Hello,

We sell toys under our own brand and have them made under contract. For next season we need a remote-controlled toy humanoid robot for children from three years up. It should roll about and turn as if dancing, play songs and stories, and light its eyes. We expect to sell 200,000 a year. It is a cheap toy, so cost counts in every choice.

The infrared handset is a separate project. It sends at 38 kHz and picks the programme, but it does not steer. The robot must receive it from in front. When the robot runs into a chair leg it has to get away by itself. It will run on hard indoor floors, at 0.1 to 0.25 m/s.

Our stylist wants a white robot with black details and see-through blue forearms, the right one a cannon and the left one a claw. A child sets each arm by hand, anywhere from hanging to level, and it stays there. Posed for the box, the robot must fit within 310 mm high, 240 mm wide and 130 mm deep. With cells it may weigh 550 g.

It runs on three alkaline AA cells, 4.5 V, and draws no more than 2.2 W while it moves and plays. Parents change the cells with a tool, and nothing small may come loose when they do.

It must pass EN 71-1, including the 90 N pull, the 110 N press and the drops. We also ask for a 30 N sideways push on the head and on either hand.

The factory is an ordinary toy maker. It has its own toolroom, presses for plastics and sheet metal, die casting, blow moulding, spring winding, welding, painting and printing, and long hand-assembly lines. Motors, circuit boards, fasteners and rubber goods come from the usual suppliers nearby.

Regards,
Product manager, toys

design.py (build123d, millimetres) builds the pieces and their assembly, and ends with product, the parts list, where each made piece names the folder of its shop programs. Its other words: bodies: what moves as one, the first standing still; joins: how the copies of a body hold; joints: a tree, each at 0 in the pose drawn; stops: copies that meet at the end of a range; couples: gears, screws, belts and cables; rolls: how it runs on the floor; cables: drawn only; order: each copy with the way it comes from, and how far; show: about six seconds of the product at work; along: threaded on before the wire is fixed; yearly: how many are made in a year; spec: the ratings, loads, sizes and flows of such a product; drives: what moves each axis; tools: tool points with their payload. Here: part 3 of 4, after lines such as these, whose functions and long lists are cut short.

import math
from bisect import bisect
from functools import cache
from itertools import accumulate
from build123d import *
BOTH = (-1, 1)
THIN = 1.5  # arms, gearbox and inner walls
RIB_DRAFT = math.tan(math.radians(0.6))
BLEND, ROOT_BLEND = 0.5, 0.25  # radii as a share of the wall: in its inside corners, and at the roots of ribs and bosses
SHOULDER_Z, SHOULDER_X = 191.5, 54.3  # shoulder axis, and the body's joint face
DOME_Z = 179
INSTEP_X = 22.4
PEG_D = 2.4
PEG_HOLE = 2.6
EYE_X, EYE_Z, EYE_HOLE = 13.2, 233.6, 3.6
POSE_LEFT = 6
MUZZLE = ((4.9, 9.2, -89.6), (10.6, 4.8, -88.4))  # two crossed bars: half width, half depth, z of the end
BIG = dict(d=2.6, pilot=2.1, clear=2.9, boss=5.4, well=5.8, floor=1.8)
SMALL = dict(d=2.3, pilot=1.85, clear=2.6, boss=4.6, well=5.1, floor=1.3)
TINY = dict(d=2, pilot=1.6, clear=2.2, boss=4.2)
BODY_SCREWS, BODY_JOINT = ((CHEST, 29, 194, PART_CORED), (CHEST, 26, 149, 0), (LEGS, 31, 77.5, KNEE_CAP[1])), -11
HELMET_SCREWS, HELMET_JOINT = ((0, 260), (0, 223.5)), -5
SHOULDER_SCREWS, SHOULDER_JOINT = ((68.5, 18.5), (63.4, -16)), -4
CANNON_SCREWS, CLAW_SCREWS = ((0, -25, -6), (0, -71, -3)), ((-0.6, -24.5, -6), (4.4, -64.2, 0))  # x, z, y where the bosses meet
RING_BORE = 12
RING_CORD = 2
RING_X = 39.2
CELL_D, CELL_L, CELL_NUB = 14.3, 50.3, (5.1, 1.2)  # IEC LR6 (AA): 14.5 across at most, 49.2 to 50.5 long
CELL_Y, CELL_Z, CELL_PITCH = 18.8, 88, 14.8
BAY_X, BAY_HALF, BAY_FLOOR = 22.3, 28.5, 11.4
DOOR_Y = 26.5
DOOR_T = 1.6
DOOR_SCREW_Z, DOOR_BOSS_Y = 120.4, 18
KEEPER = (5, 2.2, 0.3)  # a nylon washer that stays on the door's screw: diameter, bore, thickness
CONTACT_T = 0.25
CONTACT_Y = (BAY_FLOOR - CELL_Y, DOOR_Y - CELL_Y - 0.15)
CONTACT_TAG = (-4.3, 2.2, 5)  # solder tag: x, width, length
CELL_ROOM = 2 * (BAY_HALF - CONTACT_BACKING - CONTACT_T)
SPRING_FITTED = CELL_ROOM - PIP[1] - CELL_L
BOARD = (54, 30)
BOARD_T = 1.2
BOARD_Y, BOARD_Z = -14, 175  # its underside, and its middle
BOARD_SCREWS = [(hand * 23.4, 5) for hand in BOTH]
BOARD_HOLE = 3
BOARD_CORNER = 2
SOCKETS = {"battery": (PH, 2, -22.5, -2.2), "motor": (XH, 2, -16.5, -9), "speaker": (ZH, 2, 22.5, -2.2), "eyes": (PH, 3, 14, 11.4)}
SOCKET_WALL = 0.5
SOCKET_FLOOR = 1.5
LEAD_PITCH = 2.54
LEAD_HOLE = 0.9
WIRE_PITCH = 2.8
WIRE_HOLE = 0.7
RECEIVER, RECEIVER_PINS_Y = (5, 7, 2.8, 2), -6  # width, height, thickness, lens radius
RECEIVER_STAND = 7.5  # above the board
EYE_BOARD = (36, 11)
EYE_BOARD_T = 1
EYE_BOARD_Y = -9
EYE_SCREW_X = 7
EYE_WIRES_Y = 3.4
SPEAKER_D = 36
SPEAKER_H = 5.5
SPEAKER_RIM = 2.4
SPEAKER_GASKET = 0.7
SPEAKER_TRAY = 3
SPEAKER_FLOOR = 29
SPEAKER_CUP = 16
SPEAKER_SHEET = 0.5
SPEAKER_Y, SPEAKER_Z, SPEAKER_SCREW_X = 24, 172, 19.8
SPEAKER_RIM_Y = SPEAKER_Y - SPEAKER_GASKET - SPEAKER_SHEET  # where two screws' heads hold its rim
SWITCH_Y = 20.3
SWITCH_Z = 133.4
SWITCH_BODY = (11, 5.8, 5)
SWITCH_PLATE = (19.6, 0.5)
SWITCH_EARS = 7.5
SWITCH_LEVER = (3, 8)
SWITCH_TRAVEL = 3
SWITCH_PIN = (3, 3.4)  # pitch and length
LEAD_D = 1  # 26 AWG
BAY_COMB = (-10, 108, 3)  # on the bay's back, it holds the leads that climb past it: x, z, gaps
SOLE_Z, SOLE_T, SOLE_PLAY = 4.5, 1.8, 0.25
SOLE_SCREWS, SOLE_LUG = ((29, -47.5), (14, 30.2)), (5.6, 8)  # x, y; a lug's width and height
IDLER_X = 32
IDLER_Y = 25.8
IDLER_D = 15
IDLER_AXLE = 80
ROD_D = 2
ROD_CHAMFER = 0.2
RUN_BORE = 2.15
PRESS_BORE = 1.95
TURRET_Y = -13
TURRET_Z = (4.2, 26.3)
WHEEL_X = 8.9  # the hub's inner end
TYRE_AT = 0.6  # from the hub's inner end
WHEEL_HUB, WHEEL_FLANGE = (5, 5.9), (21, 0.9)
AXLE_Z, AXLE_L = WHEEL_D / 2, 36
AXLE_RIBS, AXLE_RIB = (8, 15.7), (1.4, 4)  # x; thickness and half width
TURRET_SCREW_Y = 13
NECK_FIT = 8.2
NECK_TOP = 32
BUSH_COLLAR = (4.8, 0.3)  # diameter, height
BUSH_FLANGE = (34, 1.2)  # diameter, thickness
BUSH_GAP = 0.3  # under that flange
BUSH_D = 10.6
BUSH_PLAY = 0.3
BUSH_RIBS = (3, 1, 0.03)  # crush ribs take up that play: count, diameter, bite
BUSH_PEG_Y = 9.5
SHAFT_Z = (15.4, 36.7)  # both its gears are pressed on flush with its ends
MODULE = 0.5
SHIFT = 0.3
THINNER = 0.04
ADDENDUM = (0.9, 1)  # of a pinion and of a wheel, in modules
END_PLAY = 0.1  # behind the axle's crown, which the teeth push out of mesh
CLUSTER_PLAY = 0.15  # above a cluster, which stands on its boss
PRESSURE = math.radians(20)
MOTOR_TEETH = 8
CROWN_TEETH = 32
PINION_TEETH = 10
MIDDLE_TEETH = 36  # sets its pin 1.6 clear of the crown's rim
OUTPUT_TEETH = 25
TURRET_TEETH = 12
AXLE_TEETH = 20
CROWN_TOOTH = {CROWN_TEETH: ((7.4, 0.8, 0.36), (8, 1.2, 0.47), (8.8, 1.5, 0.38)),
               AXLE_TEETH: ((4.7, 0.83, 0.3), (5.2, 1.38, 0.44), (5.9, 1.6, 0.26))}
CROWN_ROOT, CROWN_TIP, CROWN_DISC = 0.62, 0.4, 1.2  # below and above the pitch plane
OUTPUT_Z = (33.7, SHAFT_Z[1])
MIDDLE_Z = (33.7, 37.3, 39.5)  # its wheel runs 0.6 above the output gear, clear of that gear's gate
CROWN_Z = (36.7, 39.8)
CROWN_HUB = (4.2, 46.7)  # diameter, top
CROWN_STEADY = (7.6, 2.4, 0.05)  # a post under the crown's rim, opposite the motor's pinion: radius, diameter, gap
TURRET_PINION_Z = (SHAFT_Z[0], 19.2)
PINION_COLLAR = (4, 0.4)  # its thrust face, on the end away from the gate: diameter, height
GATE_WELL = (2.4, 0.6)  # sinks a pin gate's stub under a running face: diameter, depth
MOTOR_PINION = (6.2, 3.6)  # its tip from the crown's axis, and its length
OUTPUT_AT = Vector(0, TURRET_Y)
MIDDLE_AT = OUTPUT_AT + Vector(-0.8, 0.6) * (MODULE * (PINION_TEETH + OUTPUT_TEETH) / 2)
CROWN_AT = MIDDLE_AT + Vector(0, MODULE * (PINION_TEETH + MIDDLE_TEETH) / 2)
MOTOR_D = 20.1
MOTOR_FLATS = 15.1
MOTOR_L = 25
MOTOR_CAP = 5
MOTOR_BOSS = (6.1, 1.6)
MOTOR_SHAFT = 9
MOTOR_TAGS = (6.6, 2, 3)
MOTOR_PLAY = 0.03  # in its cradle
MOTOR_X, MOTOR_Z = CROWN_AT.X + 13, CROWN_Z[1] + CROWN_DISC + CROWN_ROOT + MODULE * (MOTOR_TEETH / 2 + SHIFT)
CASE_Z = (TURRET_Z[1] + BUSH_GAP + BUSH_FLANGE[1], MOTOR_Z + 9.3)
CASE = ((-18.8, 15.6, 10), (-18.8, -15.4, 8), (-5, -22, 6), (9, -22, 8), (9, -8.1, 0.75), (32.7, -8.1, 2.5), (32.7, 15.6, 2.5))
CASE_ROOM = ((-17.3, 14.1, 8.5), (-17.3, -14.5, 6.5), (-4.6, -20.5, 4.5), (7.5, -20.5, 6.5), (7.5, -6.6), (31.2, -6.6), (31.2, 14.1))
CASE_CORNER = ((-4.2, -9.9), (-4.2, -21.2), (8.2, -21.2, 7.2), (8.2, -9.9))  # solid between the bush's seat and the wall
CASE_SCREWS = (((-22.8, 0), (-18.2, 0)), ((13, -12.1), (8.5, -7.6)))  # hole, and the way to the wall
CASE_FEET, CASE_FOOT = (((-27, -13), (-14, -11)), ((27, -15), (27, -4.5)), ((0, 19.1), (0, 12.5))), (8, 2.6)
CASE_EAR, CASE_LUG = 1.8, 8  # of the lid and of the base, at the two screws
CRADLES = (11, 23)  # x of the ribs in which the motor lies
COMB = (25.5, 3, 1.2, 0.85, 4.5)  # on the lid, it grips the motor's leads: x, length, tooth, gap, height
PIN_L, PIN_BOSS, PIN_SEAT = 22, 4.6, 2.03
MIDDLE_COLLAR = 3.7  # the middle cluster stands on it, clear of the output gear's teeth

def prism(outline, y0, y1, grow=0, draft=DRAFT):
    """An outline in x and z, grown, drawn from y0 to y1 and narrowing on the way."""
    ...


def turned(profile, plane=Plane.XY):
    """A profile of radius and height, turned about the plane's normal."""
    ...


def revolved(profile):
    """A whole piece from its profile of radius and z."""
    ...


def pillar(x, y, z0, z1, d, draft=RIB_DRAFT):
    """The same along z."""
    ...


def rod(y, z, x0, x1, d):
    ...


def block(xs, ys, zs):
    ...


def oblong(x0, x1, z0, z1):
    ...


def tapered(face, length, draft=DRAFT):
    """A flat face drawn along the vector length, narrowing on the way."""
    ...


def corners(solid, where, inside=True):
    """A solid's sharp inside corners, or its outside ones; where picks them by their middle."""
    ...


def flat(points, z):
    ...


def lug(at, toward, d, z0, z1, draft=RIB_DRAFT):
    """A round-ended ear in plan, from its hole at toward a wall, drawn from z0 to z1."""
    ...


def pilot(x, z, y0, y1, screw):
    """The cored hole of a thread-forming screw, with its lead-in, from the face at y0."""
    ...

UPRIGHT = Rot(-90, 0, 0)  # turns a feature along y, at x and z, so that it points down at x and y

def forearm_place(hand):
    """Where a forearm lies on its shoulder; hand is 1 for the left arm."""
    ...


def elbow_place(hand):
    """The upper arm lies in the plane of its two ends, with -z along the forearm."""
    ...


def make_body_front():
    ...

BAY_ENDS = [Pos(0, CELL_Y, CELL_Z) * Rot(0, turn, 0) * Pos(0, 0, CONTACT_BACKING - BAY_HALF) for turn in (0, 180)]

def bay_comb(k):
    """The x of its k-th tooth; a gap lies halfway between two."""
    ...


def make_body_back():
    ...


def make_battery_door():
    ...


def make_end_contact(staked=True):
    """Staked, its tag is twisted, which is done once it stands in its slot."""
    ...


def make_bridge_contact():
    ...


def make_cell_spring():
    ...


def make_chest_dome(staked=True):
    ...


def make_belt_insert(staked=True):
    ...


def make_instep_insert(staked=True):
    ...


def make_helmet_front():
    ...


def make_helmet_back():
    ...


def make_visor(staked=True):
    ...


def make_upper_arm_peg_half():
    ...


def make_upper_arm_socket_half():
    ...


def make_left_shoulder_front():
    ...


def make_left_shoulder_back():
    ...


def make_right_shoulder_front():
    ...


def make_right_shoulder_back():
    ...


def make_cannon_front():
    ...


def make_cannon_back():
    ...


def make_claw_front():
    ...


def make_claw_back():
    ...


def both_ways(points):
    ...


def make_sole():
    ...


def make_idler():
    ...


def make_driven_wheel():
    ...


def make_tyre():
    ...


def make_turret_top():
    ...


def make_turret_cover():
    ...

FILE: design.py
def make_turret_bush():
    """It bears the turret's neck and the drive shaft, and its flange steadies the turret; a peg keeps it from turning."""
    (flange_d, flange), (collar_d, collar), (ribs, rib_d, bite) = BUSH_FLANGE, BUSH_COLLAR, BUSH_RIBS
    under, floor, top, room = TURRET_Z[1] + BUSH_GAP, CASE_Z[0], OUTPUT_Z[0] - 0.15, NECK_TOP + collar
    r, bore = BUSH_D / 2, RUN_BORE / 2
    with BuildPart() as bush:
        add(turned(((NECK_FIT / 2 + 0.3, under), (flange_d / 2, under), (flange_d / 2, floor), (r, floor),
                    (r - RIB_DRAFT * (top - floor), top - 0.3), (r - 0.4, top), (bore + 0.25, top), (bore, top - 0.25),
                    (bore, NECK_TOP + 0.2), (bore + 0.2, NECK_TOP), (collar_d / 2, NECK_TOP), (collar_d / 2 + collar, room),
                    (NECK_FIT / 2 - 0.06, room), (NECK_FIT / 2, under + 0.3))))
        add(pillar(0, BUSH_PEG_Y, floor + THIN, floor - flange / 2, PEG_D))
        rib = pillar(0, (BUSH_D + BUSH_PLAY - rib_d) / 2 + bite, floor - flange / 2, top - 1, rib_d, -RIB_DRAFT)
        add([Rot(0, 0, 360 * k / ribs) * rib for k in range(ribs)])
    return bush.part


def steel_rod(length):
    """Bright wire, cut and chamfered, from z = 0."""
    with BuildPart() as piece:
        Cylinder(ROD_D / 2, length, align=(Align.CENTER, Align.CENTER, Align.MIN))
        chamfer(piece.edges().filter_by(GeomType.CIRCLE), ROD_CHAMFER)
    return piece.part


def make_drive_shaft():
    return steel_rod(SHAFT_Z[1] - SHAFT_Z[0])


def make_drive_axle():
    return steel_rod(AXLE_L)


def make_idler_axle():
    return steel_rod(IDLER_AXLE)


def make_gear_pin():
    return steel_rod(PIN_L)


def spur(teeth, shift, z0, z1):
    """Involute teeth, the first on +x."""
    r = MODULE * teeth / 2
    base, tip, root = r * math.cos(PRESSURE), r + MODULE * (shift + ADDENDUM[shift < 0]), r + MODULE * (shift - 1.25)
    involute = lambda angle: math.tan(angle) - angle
    thick = MODULE * (math.pi / 2 + 2 * shift * math.tan(PRESSURE)) - THINNER
    half = lambda at: thick / (2 * r) + involute(PRESSURE) - involute(math.acos(min(base / at, 1)))
    start, edges = max(base, root), []
    for k in range(teeth):
        at = lambda radius, way, k=k: Vector(radius, 0, z0).rotate(Axis.Z, 360 * k / teeth + way * math.degrees(half(radius)))
        edges += [Edge.make_three_point_arc(*(at(radius, way) for radius in (start, (start + tip) / 2, tip))) for way in BOTH]
        edges += [Edge.make_line(at(tip, -1), at(tip, 1)), Edge.make_line(at(root, 1), at(root, -1, k + 1))]
        edges += [Edge.make_line(at(root, way), at(start, way)) for way in BOTH if root < start]
    return Solid.extrude(Face(Wire(edges)), (0, 0, z1 - z0))


def crown(teeth, z):
    """A disc that stands on z, with face teeth on top, the first on +x."""
    root, stations = z + CROWN_DISC, CROWN_TOOTH[teeth]
    tip = root + CROWN_ROOT + CROWN_TIP
    tooth = Solid.make_loft([Wire.make_polygon([(r, -foot / 2, root), (r, foot / 2, root), (r, top / 2, tip), (r, -top / 2, tip)])
                             for r, foot, top in stations], ruled=True)
    return [pillar(0, 0, z, root, 2 * stations[-1][0] + 0.16, 0), *(Rot(0, 0, 360 * k / teeth) * tooth for k in range(teeth))]


def gate_radius(teeth):
    """Where a wheel is gated: on its face, with the well clear of the teeth."""
    return MODULE * teeth / 2 - GATE_WELL[0]


def gate_well(teeth, face):
    wide, deep = GATE_WELL
    return pillar(gate_radius(teeth), 0, face - deep, face + 0.1, wide - 0.2, 0.15)


def gear(parts, bore, z0, z1, wells=()):
    """Toothed parts made one, and bored with a lead-in at each end."""
    r = bore / 2
    with BuildPart() as one:
        add(parts)
        add([turned(((0, z0), (r + 0.2, z0), (r, z0 + 0.3), (r, z1 - 0.3), (r + 0.2, z1), (0, z1))), *wells], mode=Mode.SUBTRACT)
    return one.part


def make_motor_pinion():
    return gear([spur(MOTOR_TEETH, SHIFT, 0, MOTOR_PINION[1])], PRESS_BORE, 0, MOTOR_PINION[1])


def make_crown_cluster():
    low, disc, hub = 0, CROWN_Z[1] - CROWN_Z[0], CROWN_HUB[1] - CROWN_Z[0]
    parts = [spur(PINION_TEETH, SHIFT, low, disc), *crown(CROWN_TEETH, disc), pillar(0, 0, hub, disc + 0.5, CROWN_HUB[0])]
    return gear(parts, RUN_BORE, low, hub)


def make_middle_cluster():
    low, step, top = (z - MIDDLE_Z[0] for z in MIDDLE_Z)
    parts = [spur(PINION_TEETH, SHIFT, low, step), spur(MIDDLE_TEETH, -SHIFT, step, top)]
    return gear(parts, RUN_BORE, low, top, [gate_well(MIDDLE_TEETH, top)])


def make_output_gear():
    face = OUTPUT_Z[1] - OUTPUT_Z[0]
    return gear([spur(OUTPUT_TEETH, -SHIFT, 0, face)], PRESS_BORE, 0, face, [gate_well(OUTPUT_TEETH, face)])


def make_turret_pinion():
    face, (collar_d, collar) = TURRET_PINION_Z[1] - TURRET_PINION_Z[0], PINION_COLLAR
    return gear([spur(TURRET_TEETH, SHIFT, 0, face), pillar(0, 0, face + collar, face - 0.5, collar_d)], PRESS_BORE, 0, face + collar)


AXLE_CROWN_X = MODULE * (TURRET_TEETH / 2 + SHIFT) + CROWN_ROOT + CROWN_DISC  # its back, from the turret's axis
AXLE_CROWN_HUB = AXLE_RIBS[0] - AXLE_RIB[0] / 2 - END_PLAY - AXLE_CROWN_X


def make_axle_crown():
    return gear([*crown(AXLE_TEETH, 0), pillar(0, 0, -AXLE_CROWN_HUB, 0.5, WHEEL_HUB[0])], PRESS_BORE, -AXLE_CROWN_HUB, CROWN_DISC)


def motor_room(x0, x1, play=MOTOR_PLAY):
    return rod(CROWN_AT.Y, MOTOR_Z, x0, x1, MOTOR_D + 2 * play) & block((x0, x1), (-30, 30),
            (MOTOR_Z - MOTOR_FLATS / 2 - play, MOTOR_Z + MOTOR_FLATS / 2 + play))


def case_room(z):
    way = math.copysign(1, z - MOTOR_Z)
    rim = MOTOR_Z - way * 0.5
    room = Solid.extrude(flat(CASE_ROOM, rim), (0, 0, z - way * THIN - rim))
    walls = [face for face in room.faces() if abs(face.normal_at().Z) < 0.5]
    return room.draft(walls, Plane((0, 0, rim), z_dir=(0, 0, way)), math.degrees(math.atan(RIB_DRAFT)))


def case_half(z, pin_ends, ears, ears_z, steady):
    """One half of the gearbox, from the motor's axis to z, with the motor's cradle, the bosses of the two pins and a gear's steady."""
    way = math.copysign(1, z - MOTOR_Z)
    inner, pin_z = z - way * (THIN - 0.3), CASE_Z[0] + THIN + (PIN_L + 0.2) * (way > 0)
    y0, y1 = CROWN_AT.Y - MOTOR_D / 2 + 2.2, CROWN_AT.Y + MOTOR_D / 2 + 0.6
    room = case_room(z)
    with BuildPart() as half:
        add(tapered(flat(CASE, MOTOR_Z), (0, 0, z - MOTOR_Z), RIB_DRAFT))
        fillet(half.edges().filter_by_position(Axis.Z, z - 0.1, z + 0.1), (1 + BLEND) * THIN)
        add(ears)
        add(room, mode=Mode.SUBTRACT)
        walls = [oblong(MOTOR_X - 1.35, MOTOR_X - 0.2, y0, y1), *(oblong(x - 0.6, x + 0.6, y0 - 2.8, y1) for x in CRADLES)]
        add([tapered(flat(plan, MOTOR_Z), (0, 0, inner - MOTOR_Z), -RIB_DRAFT * 0.9) for plan in walls])
        add([steady, *(pillar(at.X, at.Y, end, inner, PIN_BOSS) for at, end in zip((MIDDLE_AT, CROWN_AT), pin_ends))])
        fillet(corners(half.solid(), lambda at: room.is_inside(at, 0.01)), BLEND * THIN)
        fillet(corners(half.solid(), lambda at: abs(at.Z - ears_z) < 0.01), BLEND * THIN)
        tag_y, tag, _ = MOTOR_TAGS
        cuts = [motor_room(CRADLES[0] - 2, CRADLES[1] + 2),
                rod(CROWN_AT.Y, MOTOR_Z, MOTOR_X - 2, MOTOR_X + MOTOR_L + 3, MOTOR_BOSS[0] + 0.08)]
        cuts += [block((MOTOR_X + MOTOR_L - 1, MOTOR_X + MOTOR_L + 3), (CROWN_AT.Y + hand * tag_y - 1, CROWN_AT.Y + hand * tag_y + 1),
                       (MOTOR_Z - tag, MOTOR_Z + tag)) for hand in BOTH]
        cuts += [turned(((0, -0.1), (PIN_SEAT / 2 + 0.4, -0.1), (PIN_SEAT / 2 + RIB_DRAFT * abs(pin_z - end), 0.3),
                         (PIN_SEAT / 2, abs(pin_z - end)), (0, abs(pin_z - end))), Plane((at.X, at.Y, end), z_dir=(0, 0, way)))
                 for at, end in zip((MIDDLE_AT, CROWN_AT), pin_ends)]
        add(cuts, mode=Mode.SUBTRACT)
    return half.part


def make_gearbox_base():
    floor, boss_top = CASE_Z[0], OUTPUT_Z[0] - 0.2
    (foot_d, foot), (steady_r, steady_d, steady_gap) = CASE_FOOT, CROWN_STEADY
    ears = [lug(at, toward, foot_d, floor + foot, floor) for at, toward in CASE_FEET]
    ears += [part for at, toward in CASE_SCREWS
             for part in (pillar(*at, MOTOR_Z - CASE_LUG, MOTOR_Z, BIG["boss"]), lug(at, toward, 1.6, MOTOR_Z, MOTOR_Z - CASE_LUG + 0.5))]
    with BuildPart() as base:
        steady = pillar(CROWN_AT.X + steady_r, CROWN_AT.Y, CROWN_Z[1] - steady_gap, floor + 1, steady_d)
        add(case_half(floor, (MIDDLE_Z[0], CROWN_Z[0]), ears, floor + foot, steady))
        fillet(corners(base.solid(), lambda at: any(math.dist(hole, (at.X, at.Y)) < BIG["boss"] for hole, _ in CASE_SCREWS)
                       and at.Z > MOTOR_Z - CASE_LUG + 1), ROOT_BLEND * THIN)
        web = lug(tuple(OUTPUT_AT)[:2], tuple(MIDDLE_AT.add((1.8, -1.35)))[:2], 3.4, floor + 1, boss_top - 0.6)
        add([pillar(0, TURRET_Y, boss_top, floor + 1, BUSH_D + BUSH_PLAY + 2 * THIN),
             tapered(flat(CASE_CORNER, floor + 1), (0, 0, boss_top - floor - 1.6)),
             web - pillar(MIDDLE_AT.X, MIDDLE_AT.Y, floor, boss_top, PIN_BOSS - 1, 0)])
        seat = (BUSH_D + BUSH_PLAY) / 2
        cuts = [turned(((0, floor - 0.1), (seat + 0.4, floor - 0.1), (seat, floor + 0.4), (seat - 0.055, boss_top + 0.1),
                        (0, boss_top + 0.1)), Plane((0, TURRET_Y, 0))),
                pillar(0, TURRET_Y + BUSH_PEG_Y, floor - 1, floor + THIN + 1, PEG_HOLE, 0),
                pillar(MIDDLE_AT.X, MIDDLE_AT.Y, boss_top, MIDDLE_Z[0], PIN_BOSS + 1, 0)
                - pillar(MIDDLE_AT.X, MIDDLE_AT.Y, MIDDLE_Z[0], boss_top, MIDDLE_COLLAR)]
        cuts += [UPRIGHT * pilot(*at, -MOTOR_Z, CASE_LUG - MOTOR_Z - 1, BIG)
                 for at, _ in CASE_SCREWS] + [pillar(*at, floor - 1, floor + foot + 1, BIG["clear"], 0) for at, _ in CASE_FEET]
        add(cuts, mode=Mode.SUBTRACT)
    return base.part


def make_gearbox_lid():
    ears = [lug(at, toward, BIG["boss"] + 0.6, MOTOR_Z, MOTOR_Z + CASE_EAR) for at, toward in CASE_SCREWS]
    x, long, tooth, gap, high = COMB
    teeth = [oblong(x - long / 2, x + long / 2, y - tooth / 2, y + tooth / 2) for y in (CROWN_AT.Y + k * (tooth + gap) for k in (-1, 0, 1))]
    with BuildPart() as lid:
        steady = pillar(MIDDLE_AT.X, MIDDLE_AT.Y - 2.6, MIDDLE_Z[-1] + CLUSTER_PLAY, CASE_Z[1] - 1, 2.2)  # keeps the middle cluster down
        add(case_half(CASE_Z[1], (MOTOR_Z - 1, CROWN_HUB[1] + CLUSTER_PLAY), ears, MOTOR_Z + CASE_EAR, steady))
        add([tapered(flat(plan, CASE_Z[1]), (0, 0, high), RIB_DRAFT) for plan in teeth])
        add([pillar(*at, MOTOR_Z - 1, MOTOR_Z + CASE_EAR + 1, BIG["clear"], 0) for at, _ in CASE_SCREWS], mode=Mode.SUBTRACT)
    return lid.part


# ================================================================ boards
def socket_pins(series, ways, x=0, y=0):
    return [(x + (k - (ways - 1) / 2) * series["pitch"], y) for k in range(ways)]


RECEIVER_PINS = [(k * LEAD_PITCH, RECEIVER_PINS_Y) for k in (-1, 0, 1)]
EYE_WIRES = [(k * WIRE_PITCH, EYE_WIRES_Y) for k in (-1, 0, 1)]
LED_PINS = [(hand * EYE_X + way * LEAD_PITCH / 2, 0) for hand in BOTH for way in BOTH]


def bare_board(size, thickness, holes):
    with BuildPart() as board:
        with BuildSketch():
            RectangleRounded(*size, BOARD_CORNER)
            for d, places in holes:
                with Locations(*places):
                    Circle(d / 2, mode=Mode.SUBTRACT)
        extrude(amount=thickness)
    return board.part


def make_main_board():
    pins = [(series["hole"], socket_pins(series, *rest)) for series, *rest in SOCKETS.values()]
    return bare_board(BOARD, BOARD_T, ((BOARD_HOLE, BOARD_SCREWS), *pins, (LEAD_HOLE, RECEIVER_PINS)))


def make_eye_board():
    holes = (TINY["clear"], both_ways([(EYE_SCREW_X, 0)])), (LEAD_HOLE, LED_PINS), (WIRE_HOLE, EYE_WIRES)
    return bare_board(EYE_BOARD, EYE_BOARD_T, holes)


# ================================================================ bought parts, to their sizes
def tapping_screw(d, length):
    """Pan head with a cross recess, for plastics."""
    r, head_r, high = d / 2, round(0.95 * d, 2) - 0.01, 0.83 * d
    with BuildPart() as screw:
        add(turned(((0, -length), (0.2 * r, -length), (r, 0.8 * d - length), (r, 0), (head_r, 0), (head_r, high, 0.4 * high), (0, high))))
        with Locations((0, 0, high)):
            for turn in (0, 90):
                Box(d, 0.22 * d, high, rotation=(0, 0, turn), mode=Mode.SUBTRACT)
    return screw.part


def make_long_screw():
    return tapping_screw(BIG["d"], 8)


def make_short_screw():
    return tapping_screw(BIG["d"], 6)


def make_small_screw():
    return tapping_screw(SMALL["d"], 6)


def make_tiny_screw():
    return tapping_screw(TINY["d"], 5)


def make_screw_keeper():
    outer, bore, thick = KEEPER
    return revolved(oblong(bore / 2, outer / 2, 0, thick))


def make_shoulder_ring():
    with BuildPart() as ring:
        Torus((RING_BORE + RING_CORD) / 2, RING_CORD / 2)
    return ring.part

def make_cell():
    r, (nub_d, nub) = CELL_D / 2, CELL_NUB
    can = CELL_L - nub
    return revolved(((0, 0), (r - 0.4, 0), (r, 0.5), (r, can - 0.5), (r - 0.4, can), (nub_d / 2, can), (nub_d / 2, CELL_L), (0, CELL_L)))


def make_motor():
    """A 130 can: its front on z = 0, its flats toward y."""
    boss_d, boss = MOTOR_BOSS
    tag_x, tag, tag_l = MOTOR_TAGS
    with BuildPart() as motor:
        for less, top, length in ((0, 0, MOTOR_L - MOTOR_CAP), (1, MOTOR_CAP - MOTOR_L, MOTOR_CAP)):
            with BuildSketch(Plane.XY.offset(top)):
                Circle((MOTOR_D - less) / 2)
                Rectangle(MOTOR_D + 1, MOTOR_FLATS - less, mode=Mode.INTERSECT)
            extrude(amount=-length)
        fillet(motor.faces().sort_by(Axis.Z)[-1].edges(), 0.9)
        add([pillar(0, 0, -MOTOR_L - tag_l / 2, boss, boss_d, 0),
             *(block((hand * tag_x - 0.2, hand * tag_x + 0.2), (-tag / 2, tag / 2), (-MOTOR_L - tag_l, -MOTOR_L)) for hand in BOTH)])
        Cylinder(ROD_D / 2 + 0.02, 2 * boss + 2, mode=Mode.SUBTRACT)
    return motor.part


def make_motor_shaft():
    with BuildPart() as shaft:
        add(pillar(0, 0, -MOTOR_BOSS[1] - 0.9, MOTOR_SHAFT, ROD_D, 0))
        chamfer(shaft.edges().group_by(Axis.Z)[-1], 0.2)
    return shaft.part


def make_motor_capacitor():
    """A ceramic disc in the motor's own place, its leads on the two tags."""
    tag_x, _, tag_l = MOTOR_TAGS
    z = -MOTOR_L - tag_l - 0.25
    with BuildPart() as capacitor:
        add([pillar(0, 0, z - 1.6, z + 0.6, 5, 0), rod(0, z, -tag_x - 0.4, tag_x + 0.4, 0.5)])
    return capacitor.part


def make_speaker_basket():
    edge, floor, rim, sheet = SPEAKER_D / 2 - SPEAKER_RIM - 0.8, SPEAKER_FLOOR / 2, -SPEAKER_GASKET, SPEAKER_SHEET
    with BuildPart() as basket:
        add(turned(((0, -SPEAKER_TRAY), (floor, -SPEAKER_TRAY), (edge, rim), (SPEAKER_D / 2, rim), (SPEAKER_D / 2, rim - sheet),
                    (edge + sheet, rim - sheet), (floor + 0.4, -SPEAKER_TRAY - sheet), (SPEAKER_CUP / 2, -SPEAKER_TRAY - sheet),
                    (SPEAKER_CUP / 2, -SPEAKER_H, 0.5), (0, -SPEAKER_H))))
        with PolarLocations((SPEAKER_CUP + SPEAKER_FLOOR) / 4, 6):
            Cylinder(1.5, 2 * SPEAKER_H, mode=Mode.SUBTRACT)
    return basket.part


def make_speaker_cone():
    edge, rim, coil, low = SPEAKER_D / 2 - SPEAKER_RIM, -SPEAKER_GASKET, SPEAKER_CUP * 0.36, 0.6 - SPEAKER_TRAY
    film = ((0, low + 1.4), (coil / 2, low + 1.1), (coil, low), (edge - 3.3, rim), (edge - 2, rim + 0.25), (edge - 0.8, rim),
            (edge - 0.02, rim))
    return revolved((*film, *((r, z + 0.25) for r, z in film[::-1])))


def make_speaker_gasket():
    return revolved(oblong(SPEAKER_D / 2 - SPEAKER_RIM, SPEAKER_D / 2, -SPEAKER_GASKET, 0))


SPEAKER_TAGS = (1.6, -(SPEAKER_FLOOR + SPEAKER_CUP) / 4, -SPEAKER_TRAY - SPEAKER_SHEET - 0.8)


def make_speaker_terminals():
    x, y, z = SPEAKER_TAGS
    with BuildPart() as terminals:
        add([block((-3, 3), (y - 2.9, y + 2.9), (z + 0.2, z + 0.8)), *(pillar(hand * x, y, z, z + 0.3, 2.5, 0) for hand in BOTH)])
    return terminals.part


def make_switch_body():
    """SS12F15: its plate's face on z = 0, the lever toward +z."""
    long, wide, high = SWITCH_BODY
    span, plate = SWITCH_PLATE
    lever = SWITCH_LEVER[0] / 2 + 0.1
    with BuildPart() as body:
        add([block((-span / 2, span / 2), (-wide / 2, wide / 2), (-plate, 0)),
             block((-long / 2, long / 2), (-wide / 2, wide / 2), (-high, 0))])
        add([block((k * SWITCH_PIN[0] - 0.25, k * SWITCH_PIN[0] + 0.25), (-0.8, 0.8), (-high - SWITCH_PIN[1], -high)) for k in (-1, 0, 1)])
        add([block((-lever - SWITCH_TRAVEL / 2 + 0.1, lever + SWITCH_TRAVEL / 2 - 0.1), (-lever, lever), (-2, 1)),
             *(pillar(hand * SWITCH_EARS, 0, -1, 1, TINY["clear"], 0) for hand in BOTH)], mode=Mode.SUBTRACT)
    return body.part


def make_switch_lever():
    wide, long = SWITCH_LEVER
    with BuildPart() as lever:
        with BuildSketch(Plane.XY.offset(long)):
            Rectangle(wide, wide)
        extrude(amount=-long - 1.95)
    return lever.part


def socket_box(series, ways, less, z0, z1):
    half, (y0, y1) = (ways - 1) * series["pitch"] / 2 + series["past"] - less, series["y"]
    return block((-half, half), (y0 + less, y1 - less), (z0, z1))


def socket_key(series):
    return block((-0.5, 0.5), (series["y"][1] - SOCKET_WALL, series["y"][1]), (SOCKET_FLOOR + 1, series["high"]))


def socket(lead):
    """A JST board socket, upright, on z = 0."""
    series, ways, *_ = SOCKETS[lead]
    high = series["high"]
    with BuildPart() as body:
        add(socket_box(series, ways, 0, 0, high))
        add([socket_box(series, ways, SOCKET_WALL, SOCKET_FLOOR, high), socket_key(series)], mode=Mode.SUBTRACT)
        add([pillar(x, y, -3, high - 1, series["pin"], 0) for x, y in socket_pins(series, ways)])
    return body.part


def plug(lead):
    series, ways, *_ = SOCKETS[lead]
    high = series["high"]
    with BuildPart() as body:
        add([socket_box(series, ways, SOCKET_WALL, SOCKET_FLOOR, high), socket_box(series, ways, 0, high, series["top"]),
             socket_key(series)])
        add([pillar(x, y, 0, high - 0.5, series["pin"], 0) for x, y in socket_pins(series, ways)], mode=Mode.SUBTRACT)
    return body.part


def make_two_way_socket():
    return socket("battery")


def make_large_two_way_socket():
    return socket("motor")


def make_small_two_way_socket():
    return socket("speaker")


def make_three_way_socket():
    return socket("eyes")


def make_two_way_plug():
    return plug("battery")


def make_large_two_way_plug():
    return plug("motor")


def make_small_two_way_plug():
    return plug("speaker")


def make_three_way_plug():
    return plug("eyes")


def make_infrared_receiver():
    """It stands off the main board on its bent leads, and looks toward +z through the dome."""
    wide, high, thick, lens = RECEIVER
    middle, back = DOME_Z - BOARD_Z, BOARD_T + RECEIVER_STAND
    with BuildPart() as receiver:
        add([block((-wide / 2, wide / 2), (middle - high / 2, middle + high / 2), (back, back + thick)),
             Solid.make_sphere(lens, Plane((0, middle, back + thick)))])
        for x, y in RECEIVER_PINS:
            lead = x * 0.8
            add([prism(oblong(min(x, lead) - 0.25, max(x, lead) + 0.25, back + 0.9, back + 1.3), y - 0.2, middle - high / 2, draft=0),
                 block((x - 0.25, x + 0.25), (y - 0.2, y + 0.2), (-1, back + 1))])
    return receiver.part


def make_eye_lamp():
    """A 3 mm LED, its flange on z = 0."""
    with BuildPart() as lamp:
        add(turned(((0, 0), (1.9, 0), (1.9, 1), (1.5, 1), (1.5, 5.16, 1.4), (0, 5.16))))
        add([block((way * LEAD_PITCH / 2 - 0.25, way * LEAD_PITCH / 2 + 0.25), (-0.25, 0.25), (-EYE_BOARD_T - 1, 0)) for way in BOTH])
    return lamp.part


# ================================================================ places
HERE = Location()
# The side on which a screw's head lies
FROM_BEHIND = Rot(-90, 0, 0)
FROM_FRONT = Rot(90, 0, 0)
FROM_BELOW = Rot(180, 0, 0)
RIGHT_ARM = Pos(0, 0, SHOULDER_Z)
LEFT_ARM = RIGHT_ARM * Rot(POSE_LEFT, 0, 0)
ARMS = ((1, LEFT_ARM), (-1, RIGHT_ARM))
CLAW_PLACE, CANNON_PLACE = (arm * forearm_place(hand) for hand, arm in ARMS)
FOREARMS = ((CLAW_PLACE, CLAW_SCREWS), (CANNON_PLACE, CANNON_SCREWS))
BOARD_PLACE = Plane((0, BOARD_Y, BOARD_Z), (1, 0, 0), (0, -1, 0)).location
EYE_PLACE = Plane((0, EYE_BOARD_Y + EYE_BOARD_T, EYE_Z), (1, 0, 0), (0, -1, 0)).location
SPEAKER_PLACE = Pos(0, SPEAKER_Y, SPEAKER_Z) * FROM_BEHIND * Rot(0, 0, 180)
SWITCH_PLACE = Pos(0, SWITCH_Y, SWITCH_Z) * FROM_BEHIND
# Each cell's place, from the contact at its minus end; the outer two point down
CELL_PLACES = [Pos(k * CELL_PITCH, CELL_Y, CELL_Z) * Rot(180 * abs(k), 0, 0) * Pos(0, 0, -CELL_ROOM / 2) for k in (-1, 0, 1)]
TURRET_PLACE = Pos(0, TURRET_Y, 0)
MOTOR_PLACE = Plane((MOTOR_X, CROWN_AT.Y, MOTOR_Z), (0, 1, 0), (-1, 0, 0)).location
SOCKET_PLACES = {name: BOARD_PLACE * Pos(x, y, BOARD_T) for name, (*_, x, y) in SOCKETS.items()}
# Each gear is turned so that a tooth stands in a gap of the next
OUTPUT_TURN = math.degrees(math.atan2((MIDDLE_AT - OUTPUT_AT).Y, (MIDDLE_AT - OUTPUT_AT).X))
MIDDLE_TURN = OUTPUT_TURN + 180 + 180 / PINION_TEETH
CROWN_TURN = 270 + 180 / PINION_TEETH - (MIDDLE_TURN - 90) * MIDDLE_TEETH / PINION_TEETH
MOTOR_TURN = 180 / MOTOR_TEETH - CROWN_TURN * CROWN_TEETH / MOTOR_TEETH


def on_axle(x, way=1, y=TURRET_Y, z=AXLE_Z):
    return Plane((x, y, z), (0, 1, 0), (way, 0, 0)).location


def seated(x, z, joint, screw):
    """A screw in the well of a back half."""
    return Pos(x, joint + screw["floor"], z) * FROM_BEHIND


if __name__ == "__main__":
    long_screw, short_screw, small_screw, tiny_screw = make_long_screw(), make_short_screw(), make_small_screw(), make_tiny_screw()
    peg_half, socket_half, ring = make_upper_arm_peg_half(), make_upper_arm_socket_half(), make_shoulder_ring()
    end_contact, bridge_contact, cell, lamp = make_end_contact(), make_bridge_contact(), make_cell(), make_eye_lamp()
    instep, idler, tyre, gear_pin = make_instep_insert(), make_idler(), make_tyre(), make_gear_pin()
    cell_spring, driven_wheel = make_cell_spring(), make_driven_wheel()
    assembly = Compound(children=[
        HERE * make_body_front(),  # Body front-1
        HERE * make_body_back(),  # Body back-1
        HERE * make_chest_dome(),  # Chest dome-1
        HERE * make_belt_insert(),  # Belt insert-1
        *[Pos(hand * INSTEP_X, 0, 0) * instep for hand in BOTH],  # Instep insert
        HERE * make_helmet_front(),  # Helmet front-1
        HERE * make_helmet_back(),  # Helmet back-1
        HERE * make_visor(),  # Visor-1
        EYE_PLACE * make_eye_board(),  # Eye board-1
        *[EYE_PLACE * Pos(hand * EYE_X, 0, EYE_BOARD_T) * lamp for hand in BOTH],  # Eye lamp
        LEFT_ARM * make_left_shoulder_front(),  # Left shoulder front-1
        LEFT_ARM * make_left_shoulder_back(),  # Left shoulder back-1
        RIGHT_ARM * make_right_shoulder_front(),  # Right shoulder front-1
        RIGHT_ARM * make_right_shoulder_back(),  # Right shoulder back-1
        *[arm * on_axle(hand * RING_X, 1, 0, 0) * ring for hand, arm in ARMS],  # Shoulder ring
        *[arm * elbow_place(hand) * peg_half for hand, arm in ARMS],  # Upper arm peg half
        *[arm * elbow_place(hand) * socket_half for hand, arm in ARMS],  # Upper arm socket half
        CLAW_PLACE * make_claw_front(),  # Claw front-1
        CLAW_PLACE * make_claw_back(),  # Claw back-1
        CANNON_PLACE * make_cannon_front(),  # Cannon front-1
        CANNON_PLACE * make_cannon_back(),  # Cannon back-1
        HERE * make_battery_door(),  # Battery door-1
        Pos(0, DOOR_Y, DOOR_SCREW_Z) * FROM_FRONT * make_screw_keeper(),  # Screw keeper-1
        *[end * Pos(-CELL_PITCH, 0, 0) * end_contact for end in BAY_ENDS],  # End contact
        *[end * Pos(CELL_PITCH / 2, 0, 0) * bridge_contact for end in BAY_ENDS],  # Bridge contact
        *[place * cell_spring for place in CELL_PLACES],  # Cell spring
        *[place * Pos(0, 0, SPRING_FITTED) * cell for place in CELL_PLACES],  # Cell
        BOARD_PLACE * make_main_board(),  # Main board-1
        BOARD_PLACE * make_infrared_receiver(),  # Infrared receiver-1
        SOCKET_PLACES["battery"] * make_two_way_socket(),  # Two-way socket-1
        SOCKET_PLACES["battery"] * make_two_way_plug(),  # Two-way plug-1
        SOCKET_PLACES["motor"] * make_large_two_way_socket(),  # Large two-way socket-1
        SOCKET_PLACES["motor"] * make_large_two_way_plug(),  # Large two-way plug-1
        SOCKET_PLACES["speaker"] * make_small_two_way_socket(),  # Small two-way socket-1
        SOCKET_PLACES["speaker"] * make_small_two_way_plug(),  # Small two-way plug-1
        SOCKET_PLACES["eyes"] * make_three_way_socket(),  # Three-way socket-1
        SOCKET_PLACES["eyes"] * make_three_way_plug(),  # Three-way plug-1
        SPEAKER_PLACE * make_speaker_basket(),  # Speaker basket-1
        SPEAKER_PLACE * make_speaker_cone(),  # Speaker cone-1
        SPEAKER_PLACE * make_speaker_gasket(),  # Speaker gasket-1
        SPEAKER_PLACE * make_speaker_terminals(),  # Speaker terminals-1
        SWITCH_PLACE * make_switch_body(),  # Switch body-1
        SWITCH_PLACE * Pos(SWITCH_TRAVEL / 2, 0, 0) * make_switch_lever(),  # Switch lever-1
        HERE * make_sole(),  # Sole-1
        on_axle(-IDLER_AXLE / 2, 1, IDLER_Y, IDLER_D / 2) * make_idler_axle(),  # Idler axle-1
        *[on_axle(hand * IDLER_X, 1, IDLER_Y, IDLER_D / 2) * idler for hand in BOTH],  # Idler
        HERE * make_gearbox_base(),  # Gearbox base-1
        HERE * make_gearbox_lid(),  # Gearbox lid-1
        MOTOR_PLACE * make_motor(),  # Motor-1
        MOTOR_PLACE * make_motor_shaft(),  # Motor shaft-1
        MOTOR_PLACE * make_motor_capacitor(),  # Motor capacitor-1
        MOTOR_PLACE * Pos(0, 0, MOTOR_X - CROWN_AT.X - sum(MOTOR_PINION)) * Rot(0, 0, MOTOR_TURN) * make_motor_pinion(),  # Motor pinion-1
        *[Pos(at.X, at.Y, CASE_Z[0] + THIN) * gear_pin for at in (MIDDLE_AT, CROWN_AT)],  # Gear pin
        Pos(CROWN_AT.X, CROWN_AT.Y, CROWN_Z[0]) * Rot(0, 0, CROWN_TURN) * make_crown_cluster(),  # Crown cluster-1
        Pos(MIDDLE_AT.X, MIDDLE_AT.Y, MIDDLE_Z[0]) * Rot(0, 0, MIDDLE_TURN) * make_middle_cluster(),  # Middle cluster-1
        TURRET_PLACE * Pos(0, 0, OUTPUT_Z[0]) * Rot(0, 0, OUTPUT_TURN) * make_output_gear(),  # Output gear-1
        TURRET_PLACE * Pos(0, 0, SHAFT_Z[0]) * make_drive_shaft(),  # Drive shaft-1
        TURRET_PLACE * Pos(0, 0, TURRET_PINION_Z[0]) * make_turret_pinion(),  # Turret pinion-1
        TURRET_PLACE * make_turret_bush(),  # Turret bush-1
        TURRET_PLACE * make_turret_top(),  # Turret top-1
        TURRET_PLACE * make_turret_cover(),  # Turret cover-1
        on_axle(-AXLE_L / 2) * make_drive_axle(),  # Drive axle-1
        on_axle(-AXLE_CROWN_X) * Rot(0, 0, 180 / AXLE_TEETH) * make_axle_crown(),  # Axle crown-1
        *[on_axle(hand * WHEEL_X, hand) * driven_wheel for hand in BOTH],  # Driven wheel
        *[on_axle(hand * (WHEEL_X + TYRE_AT), hand) * tyre for hand in BOTH],  # Tyre
        *[seated(hand * x, z, BODY_JOINT, BIG) * long_screw for _, x, z, _ in BODY_SCREWS for hand in BOTH],  # Long screw
        *[seated(x, z, HELMET_JOINT, BIG) * long_screw for x, z in HELMET_SCREWS],  # Long screw
        *[Pos(x, y, SOLE_Z) * FROM_BELOW * long_screw for x, y in both_ways(SOLE_SCREWS)],  # Long screw
        *[Pos(*at, MOTOR_Z + CASE_EAR) * long_screw for at, _ in CASE_SCREWS],  # Long screw
        *[Pos(*at, CASE_Z[0] + CASE_FOOT[1]) * long_screw for at, _ in CASE_FEET],  # Long screw
        Pos(0, DOOR_Y + DOOR_T, DOOR_SCREW_Z) * FROM_BEHIND * long_screw,  # Long screw
        *[BOARD_PLACE * Pos(*at, BOARD_T) * long_screw for at in BOARD_SCREWS],  # Long screw
        *[Pos(hand * SPEAKER_SCREW_X, SPEAKER_RIM_Y, SPEAKER_Z) * FROM_FRONT * short_screw for hand in BOTH],  # Short screw
        *[arm * seated(hand * x, z, SHOULDER_JOINT, SMALL) * small_screw for hand, arm in ARMS for x, z in SHOULDER_SCREWS],  # Small screw
        *[place * seated(*screw, SMALL) * small_screw for place, screws in FOREARMS for screw in screws],  # Small screw
        *[TURRET_PLACE * Pos(0, hand * TURRET_SCREW_Y, AXLE_Z - SMALL["floor"]) * FROM_BELOW * small_screw for hand in BOTH],  # Small screw
        *[EYE_PLACE * Pos(hand * EYE_SCREW_X, 0, 0) * FROM_BELOW * tiny_screw for hand in BOTH],  # Tiny screw
        *[SWITCH_PLACE * Pos(hand * SWITCH_EARS, 0, -SWITCH_PLATE[1]) * FROM_BELOW * tiny_screw for hand in BOTH],  # Tiny screw
    ])


# ================================================================ product
WHITE = "#efedf5 plastic"
BLACK = "#0c0c0e plastic"
BLUE = "#1c7ff0 clear plastic"
NATURAL = "#ece8d8 plastic"
X, Y, Z = Vector(1, 0, 0), Vector(0, 1, 0), Vector(0, 0, 1)


def made(material, finish, *names, **more):
    return {name: {"folder": name.lower().replace(" ", "_"), "material": material, "finish": finish, **more} for name in names}


def bought(unit, material, finish, grams, **more):
    return {"bought": unit, "material": material, "finish": finish, "grams": grams, **more}


def copies(name, *numbers):
    return [f"{name}-{k}" for k in numbers]


def put(what, way=None, travel=30, **more):
    step = {"put": [what] if isinstance(what, str) else what, **more}
    return {**step, "from": way, "travel": travel} if way else step


def hinge(name, on, at, axis, **more):
    return {"name": name, "type": "hinge", "on": on, "moves": name, "at": at, "axis": axis, **more}


def arm_copies(k, side, forearm):
    """The copies of an arm; k is 1 for the left one."""
    halves = [f"{piece} {half}-1" for piece in (f"{side} shoulder", forearm) for half in ("front", "back")]
    return halves + [f"Upper arm peg half-{k}", f"Upper arm socket half-{k}", f"Shoulder ring-{k}",
                     *copies("Small screw", 2 * k - 1, 2 * k, 2 * k + 3, 2 * k + 4)]


def arm_steps(k, side, forearm):
    hand, arm = ARMS[k - 1]
    shoulder_front, shoulder_back, fore_front, fore_back, peg_half, socket_half, ring, *screws = arm_copies(k, side, forearm)
    across, elbow, fore = (Plane(place).y_dir for place in (arm, arm * elbow_place(hand), arm * forearm_place(hand)))
    return {"group": f"{side.lower()} arm", "steps": [
        {"group": f"{side.lower()} upper arm", "steps": [put(peg_half), put(socket_half, elbow, 15)]},
        put(shoulder_front), put(f"@{side.lower()} upper arm", across, 45), put(shoulder_back, across, 45), put(screws[:2], across, 35),
        put(fore_front, -fore, 45), put(fore_back, fore, 45), put(screws[2:], fore, 30), put(ring, X * -hand, 15)]}


def wire(colour, start, *way):
    """A lead inside the body: each point with its direction."""
    return {"d": LEAD_D, "finish": f"{colour} plastic", "through": [["body", Vector(at), Vector(heading)] for at, heading in (start, *way)]}


def into_plug(name, pin, way=1, bend=3.5):
    """A lead's last bend, into its plug; way is 1 if it comes from below."""
    series, ways, *_ = SOCKETS[name]
    end = (SOCKET_PLACES[name] * Pos(*socket_pins(series, ways)[pin - 1], series["top"])).position
    return (end - Y * bend - Z * (way * bend), Z * way), (end, Y)


def in_bay_comb(gap):
    return (bay_comb(gap + 0.5), BAY_FLOOR - THIN - COMB[4] / 2, BAY_COMB[1]), Z


def switch_end(pin, heading):
    return (SWITCH_PLACE * Pos(pin * SWITCH_PIN[0], 0, -SWITCH_BODY[2] - SWITCH_PIN[1])).position, heading


def tag_end(end, heading):
    return (BAY_ENDS[end] * Pos(CONTACT_TAG[0] - CELL_PITCH, CONTACT_Y[0] - CONTACT_TAG[2] + 1, CONTACT_T)).position, heading


def in_comb(hand):
    x, _, tooth, gap, high = COMB
    return (x, CROWN_AT.Y + hand * (tooth + gap) / 2, CASE_Z[1] + high / 2), -X


def motor_end(hand):
    return (MOTOR_PLACE * Pos(hand * MOTOR_TAGS[0], -MOTOR_TAGS[1] / 2, 0.5 - MOTOR_L - MOTOR_TAGS[2])).position, Z


def speaker_end(hand):
    return (SPEAKER_PLACE * Pos(hand * SPEAKER_TAGS[0], *SPEAKER_TAGS[1:])).position, -Y


def eye_end(pin):
    return (EYE_PLACE * Pos(*EYE_WIRES[pin - 1], 0)).position, Y


MOTOR = "small brushed DC motor 130, 6 V, 12500 rpm, knurled shaft"
SPEAKER = "small loudspeaker 36 x 5.5, 8 ohm, 0.5 W"
SWITCH = "slide switch SPDT SS12F15, 3 mm travel, lever 8, 0.5 A 50 V DC"
RATIO = CROWN_TEETH / MOTOR_TEETH * MIDDLE_TEETH / PINION_TEETH * OUTPUT_TEETH / PINION_TEETH  # to the drive shaft
# The motor on 4.15 V, behind its diode
MOTOR_RPM = 8000  # in travel, at 0.2 mN m, most of it the drag of the grease: 0.17 m/s
MOTOR_TORQUE = 0.0008  # N m for long, at 5900 rpm
MOTOR_STALL = 0.0025  # N m, at 0.7 A; a tyre slips at a quarter of it
EFFICIENCY = 0.6
AXLE_AT, TURRET_AT = (0, TURRET_Y, AXLE_Z), (0, TURRET_Y, TURRET_Z[1])
# Each spring, the contact that carries it, and the way in which it points
SPRUNG = ("Cell spring-1", "Bridge contact-2", -Z), ("Cell spring-2", "Bridge contact-1", Z), ("Cell spring-3", "End contact-2", -Z)
HEADERS = ["Two-way socket-1", "Large two-way socket-1", "Small two-way socket-1", "Three-way socket-1"]
PLUGS = [header.replace("socket", "plug") for header in HEADERS]
TOOLS = [(copy, place * Pos(0, 0, MUZZLE[0][2])) for copy, place in (("Claw front-1", CLAW_PLACE), ("Cannon front-1", CANNON_PLACE))]
PULL, PRESS, SHOVE = 90, 110, 30  # N: the pull and the pressure of EN 71-1, and a child's push across an arm or the head

product = {
    "name": "Toy humanoid robot T13, infrared controlled, bump-and-go",
    "yearly": 200000,
    "pieces": {
        **made("ABS", WHITE, "Body front", "Body back", "Helmet front", "Helmet back", "Left shoulder front", "Left shoulder back",
               "Right shoulder front", "Right shoulder back", "Upper arm peg half", "Upper arm socket half", "Battery door", "Sole"),
        **made("ABS", BLUE, "Cannon front", "Cannon back", "Claw front", "Claw back"),  # a clear grade
        **made("ABS", BLUE, "Visor", set=True),
        **made("ABS", BLACK, "Belt insert", "Instep insert", set=True),
        **made("ABS", BLACK, "Gearbox base", "Gearbox lid"),
        **made("PC", BLACK, "Chest dome", set=True),  # a black that passes infrared
        **made("acetal (POM)", NATURAL, "Motor pinion", "Middle cluster", "Turret pinion", "Turret top", "Turret cover", "Driven wheel",
               "Idler"),
        **made("PA6", NATURAL, "Crown cluster", "Output gear", "Axle crown", "Turret bush"),
        **made("TPE", "dark grey rubber", "Tyre"),
        **made("cold-heading steel C10C", "nickel", "Drive shaft", "Drive axle", "Idler axle", "Gear pin"),
        **made("phosphor bronze", "nickel", "End contact", set=True),  # its tag is twisted
        **made("phosphor bronze", "nickel", "Bridge contact", flexible=True),  # its barb
        **made("spring steel", "nickel", "Cell spring"),
        **made("FR4", "green", "Main board", "Eye board"),
        "Motor": bought(MOTOR, "steel", "zinc steel", 16.6),
        "Motor shaft": bought(MOTOR, "steel", "steel", 0.3),
        "Motor capacitor": bought("ceramic disc capacitor 100 nF 50 V", "ceramic", "#c8781e plastic", 0.1),
        "Speaker basket": bought(SPEAKER, "zinc steel", "zinc steel", 8.5),
        "Speaker cone": bought(SPEAKER, "paper or polyester film", "black", 0.26, flexible=True),
        "Speaker gasket": bought(SPEAKER, "grey board", "grey", 0.15),
        "Speaker terminals": bought(SPEAKER, "epoxy board with solder pads", "green", 0.06),
        "Switch body": bought(SWITCH, "zinc steel", "zinc steel", 1),
        "Switch lever": bought(SWITCH, "pom", "black plastic", 0.12),
        "Infrared receiver": bought("infrared receiver TSOP38238, 38 kHz, 2.5 to 5.5 V", "epoxy", "black plastic", 0.3),
        "Eye lamp": bought("LED 3 mm, 15 mA, one red and one blue", "epoxy", "dark grey plastic", 0.1),
        "Two-way socket": bought("JST PH board socket B2B-PH-K, 2 A", "PA6", "white plastic", 0.15),
        "Large two-way socket": bought("JST XH board socket B2B-XH-A, 3 A", "PA6", "white plastic", 0.25),
        "Small two-way socket": bought("JST ZH board socket B2B-ZR, 1 A", "PA6", "white plastic", 0.07),
        "Three-way socket": bought("JST PH board socket B3B-PH-K, 2 A", "PA6", "white plastic", 0.2),
        "Two-way plug": bought("JST PH keyed plug PHR-2, 2 A", "PA6", "white plastic", 0.15),
        "Large two-way plug": bought("JST XH keyed plug XHP-2, 3 A", "PA6", "white plastic", 0.25),
        "Small two-way plug": bought("JST ZH keyed plug ZHR-2, 1 A", "PA6", "white plastic", 0.06),
        "Three-way plug": bought("JST PH keyed plug PHR-3, 2 A", "PA6", "white plastic", 0.2),
        "Cell": {"bought": "CELL AA", "grams": 23},
        "Shoulder ring": {"bought": "ORING 12x2"},
        "Screw keeper": {"bought": "NYLON M2"},
        "Long screw": {"bought": "TAPPING 2.6x8"},
        "Short screw": {"bought": "TAPPING 2.6x6"},
        "Small screw": {"bought": "TAPPING 2.3x6"},
        "Tiny screw": {"bought": "TAPPING 2x5"},
    },
    "bodies": {
        "body": ["Body front-1"],
        "left shoulder": arm_copies(1, "Left", "Claw"),
        "right shoulder": arm_copies(2, "Right", "Cannon"),
        "turret": ["Turret top-1", "Turret cover-1", *copies("Small screw", 9, 10)],
        "axle": ["Drive axle-1", "Axle crown-1", *copies("Driven wheel", 1, 2), *copies("Tyre", 1, 2)],
        "drive shaft": ["Drive shaft-1", "Turret pinion-1", "Output gear-1"],
        "middle cluster": ["Middle cluster-1"],
        "crown cluster": ["Crown cluster-1"],
        "rotor": ["Motor shaft-1", "Motor pinion-1"],
        "right idler": ["Idler-1"],
        "left idler": ["Idler-2"],
        "switch": ["Switch lever-1"],
    },
    "joins": [
        *[[insert, "Body front-1", "stake"] for insert in ("Chest dome-1", "Belt insert-1", *copies("Instep insert", 1, 2))],
        ["Visor-1", "Helmet front-1", "stake"],
        *[[end, "Body back-1", "stake"] for end in copies("End contact", 1, 2)],  # by their twisted tags
        *[[f"Upper arm peg half-{k}", f"Upper arm socket half-{k}", "glue"] for k in (1, 2)],  # solvent cement
        ["Motor pinion-1", "Motor shaft-1", "press"],
        *[[part, "Drive shaft-1", "press"] for part in ("Output gear-1", "Turret pinion-1")],
        *[[part, "Drive axle-1", "press"] for part in ("Axle crown-1", *copies("Driven wheel", 1, 2))],
        # The tyres are stretched on, and the plugs hold by their friction locks
        *[[f"Tyre-{k}", f"Driven wheel-{k}", "press"] for k in (1, 2)],
        *[[*pair, "press"] for pair in zip(PLUGS, HEADERS)],
        *[[spring, contact, "solder"] for spring, contact, _ in SPRUNG],
        *[[part, "Main board-1", "solder"] for part in ("Infrared receiver-1", *HEADERS)],
        *[[part, "Eye board-1", "solder"] for part in copies("Eye lamp", 1, 2)],
        ["Motor capacitor-1", "Motor-1", "solder"],
    ],
    "joints": [
        hinge("left shoulder", "body", (SHOULDER_X, 0, SHOULDER_Z), -X, holds_by=["Shoulder ring-1", "Body front-1"]),
        hinge("right shoulder", "body", (-SHOULDER_X, 0, SHOULDER_Z), -X, holds_by=["Shoulder ring-2", "Body front-1"]),
        hinge("drive shaft", "body", TURRET_AT, Z),
        # The turret's neck turns in the bush in the gearbox; its angle is counted from the shaft, whose pinion drives the axle
        hinge("turret", "drive shaft", TURRET_AT, Z),
        hinge("axle", "turret", AXLE_AT, X),
        hinge("middle cluster", "body", (MIDDLE_AT.X, MIDDLE_AT.Y, MIDDLE_Z[1]), Z),
        hinge("crown cluster", "body", (CROWN_AT.X, CROWN_AT.Y, CROWN_Z[1]), Z),
        hinge("rotor", "body", (MOTOR_X, CROWN_AT.Y, MOTOR_Z), X),
        hinge("right idler", "body", (-IDLER_X, IDLER_Y, IDLER_D / 2), X),
        hinge("left idler", "body", (IDLER_X, IDLER_Y, IDLER_D / 2), X),
        {"name": "switch", "type": "slide", "on": "body", "moves": "switch", "at": (0, SWITCH_Y, SWITCH_Z), "axis": X,
         "range": [-SWITCH_TRAVEL, 0]},
    ],
    "stops": [{"joint": "switch", "at": at, "between": ["Switch lever-1", "Switch body-1"]} for at in (-SWITCH_TRAVEL, 0)],
    "couples": [
        {"follows": "axle", "drive": "turret", "ratio": -TURRET_TEETH / AXLE_TEETH, "between": ["Axle crown-1", "Turret pinion-1"]},
        {"follows": "middle cluster", "drive": "drive shaft", "ratio": -OUTPUT_TEETH / PINION_TEETH,
         "between": ["Middle cluster-1", "Output gear-1"]},
        {"follows": "crown cluster", "drive": "middle cluster", "ratio": -MIDDLE_TEETH / PINION_TEETH,
         "between": ["Crown cluster-1", "Middle cluster-1"]},
        {"follows": "rotor", "drive": "crown cluster", "ratio": CROWN_TEETH / MOTOR_TEETH,
         "between": ["Motor pinion-1", "Crown cluster-1"]},
    ],
    # A differential. Both wheels are fast on the axle, so the turret rolls straight on, whatever the body's heading, and the body trails
    # behind it on its idlers and falls into line. Each newton of pull puts 7.2 mN m on the shaft, which the two tyres hold until the pull
    # is 1.7 N, ten times what rolling asks. When the body is blocked one tyre slips, the other runs round the turret's axis, and the turret
    # swings at about 70 rpm until the wheels find a way out
    "drives": [
        {"joint": "drive shaft", "by": ["Motor-1", "Motor shaft-1"], "rated": MOTOR_TORQUE * RATIO * EFFICIENCY,
         "peak": MOTOR_STALL * RATIO * EFFICIENCY, "speed": MOTOR_RPM * 6 / RATIO},
    ],
    "tools": [{"on": copy, "at": place.position, "payload_kg": 0} for copy, place in TOOLS],  # it carries nothing
    "rolls": {"along": -Y, "wheels": [["axle", "Tyre-1"], ["axle", "Tyre-2"], ["right idler", "Idler-1"], ["left idler", "Idler-2"]],
              "driven_by": "axle"},
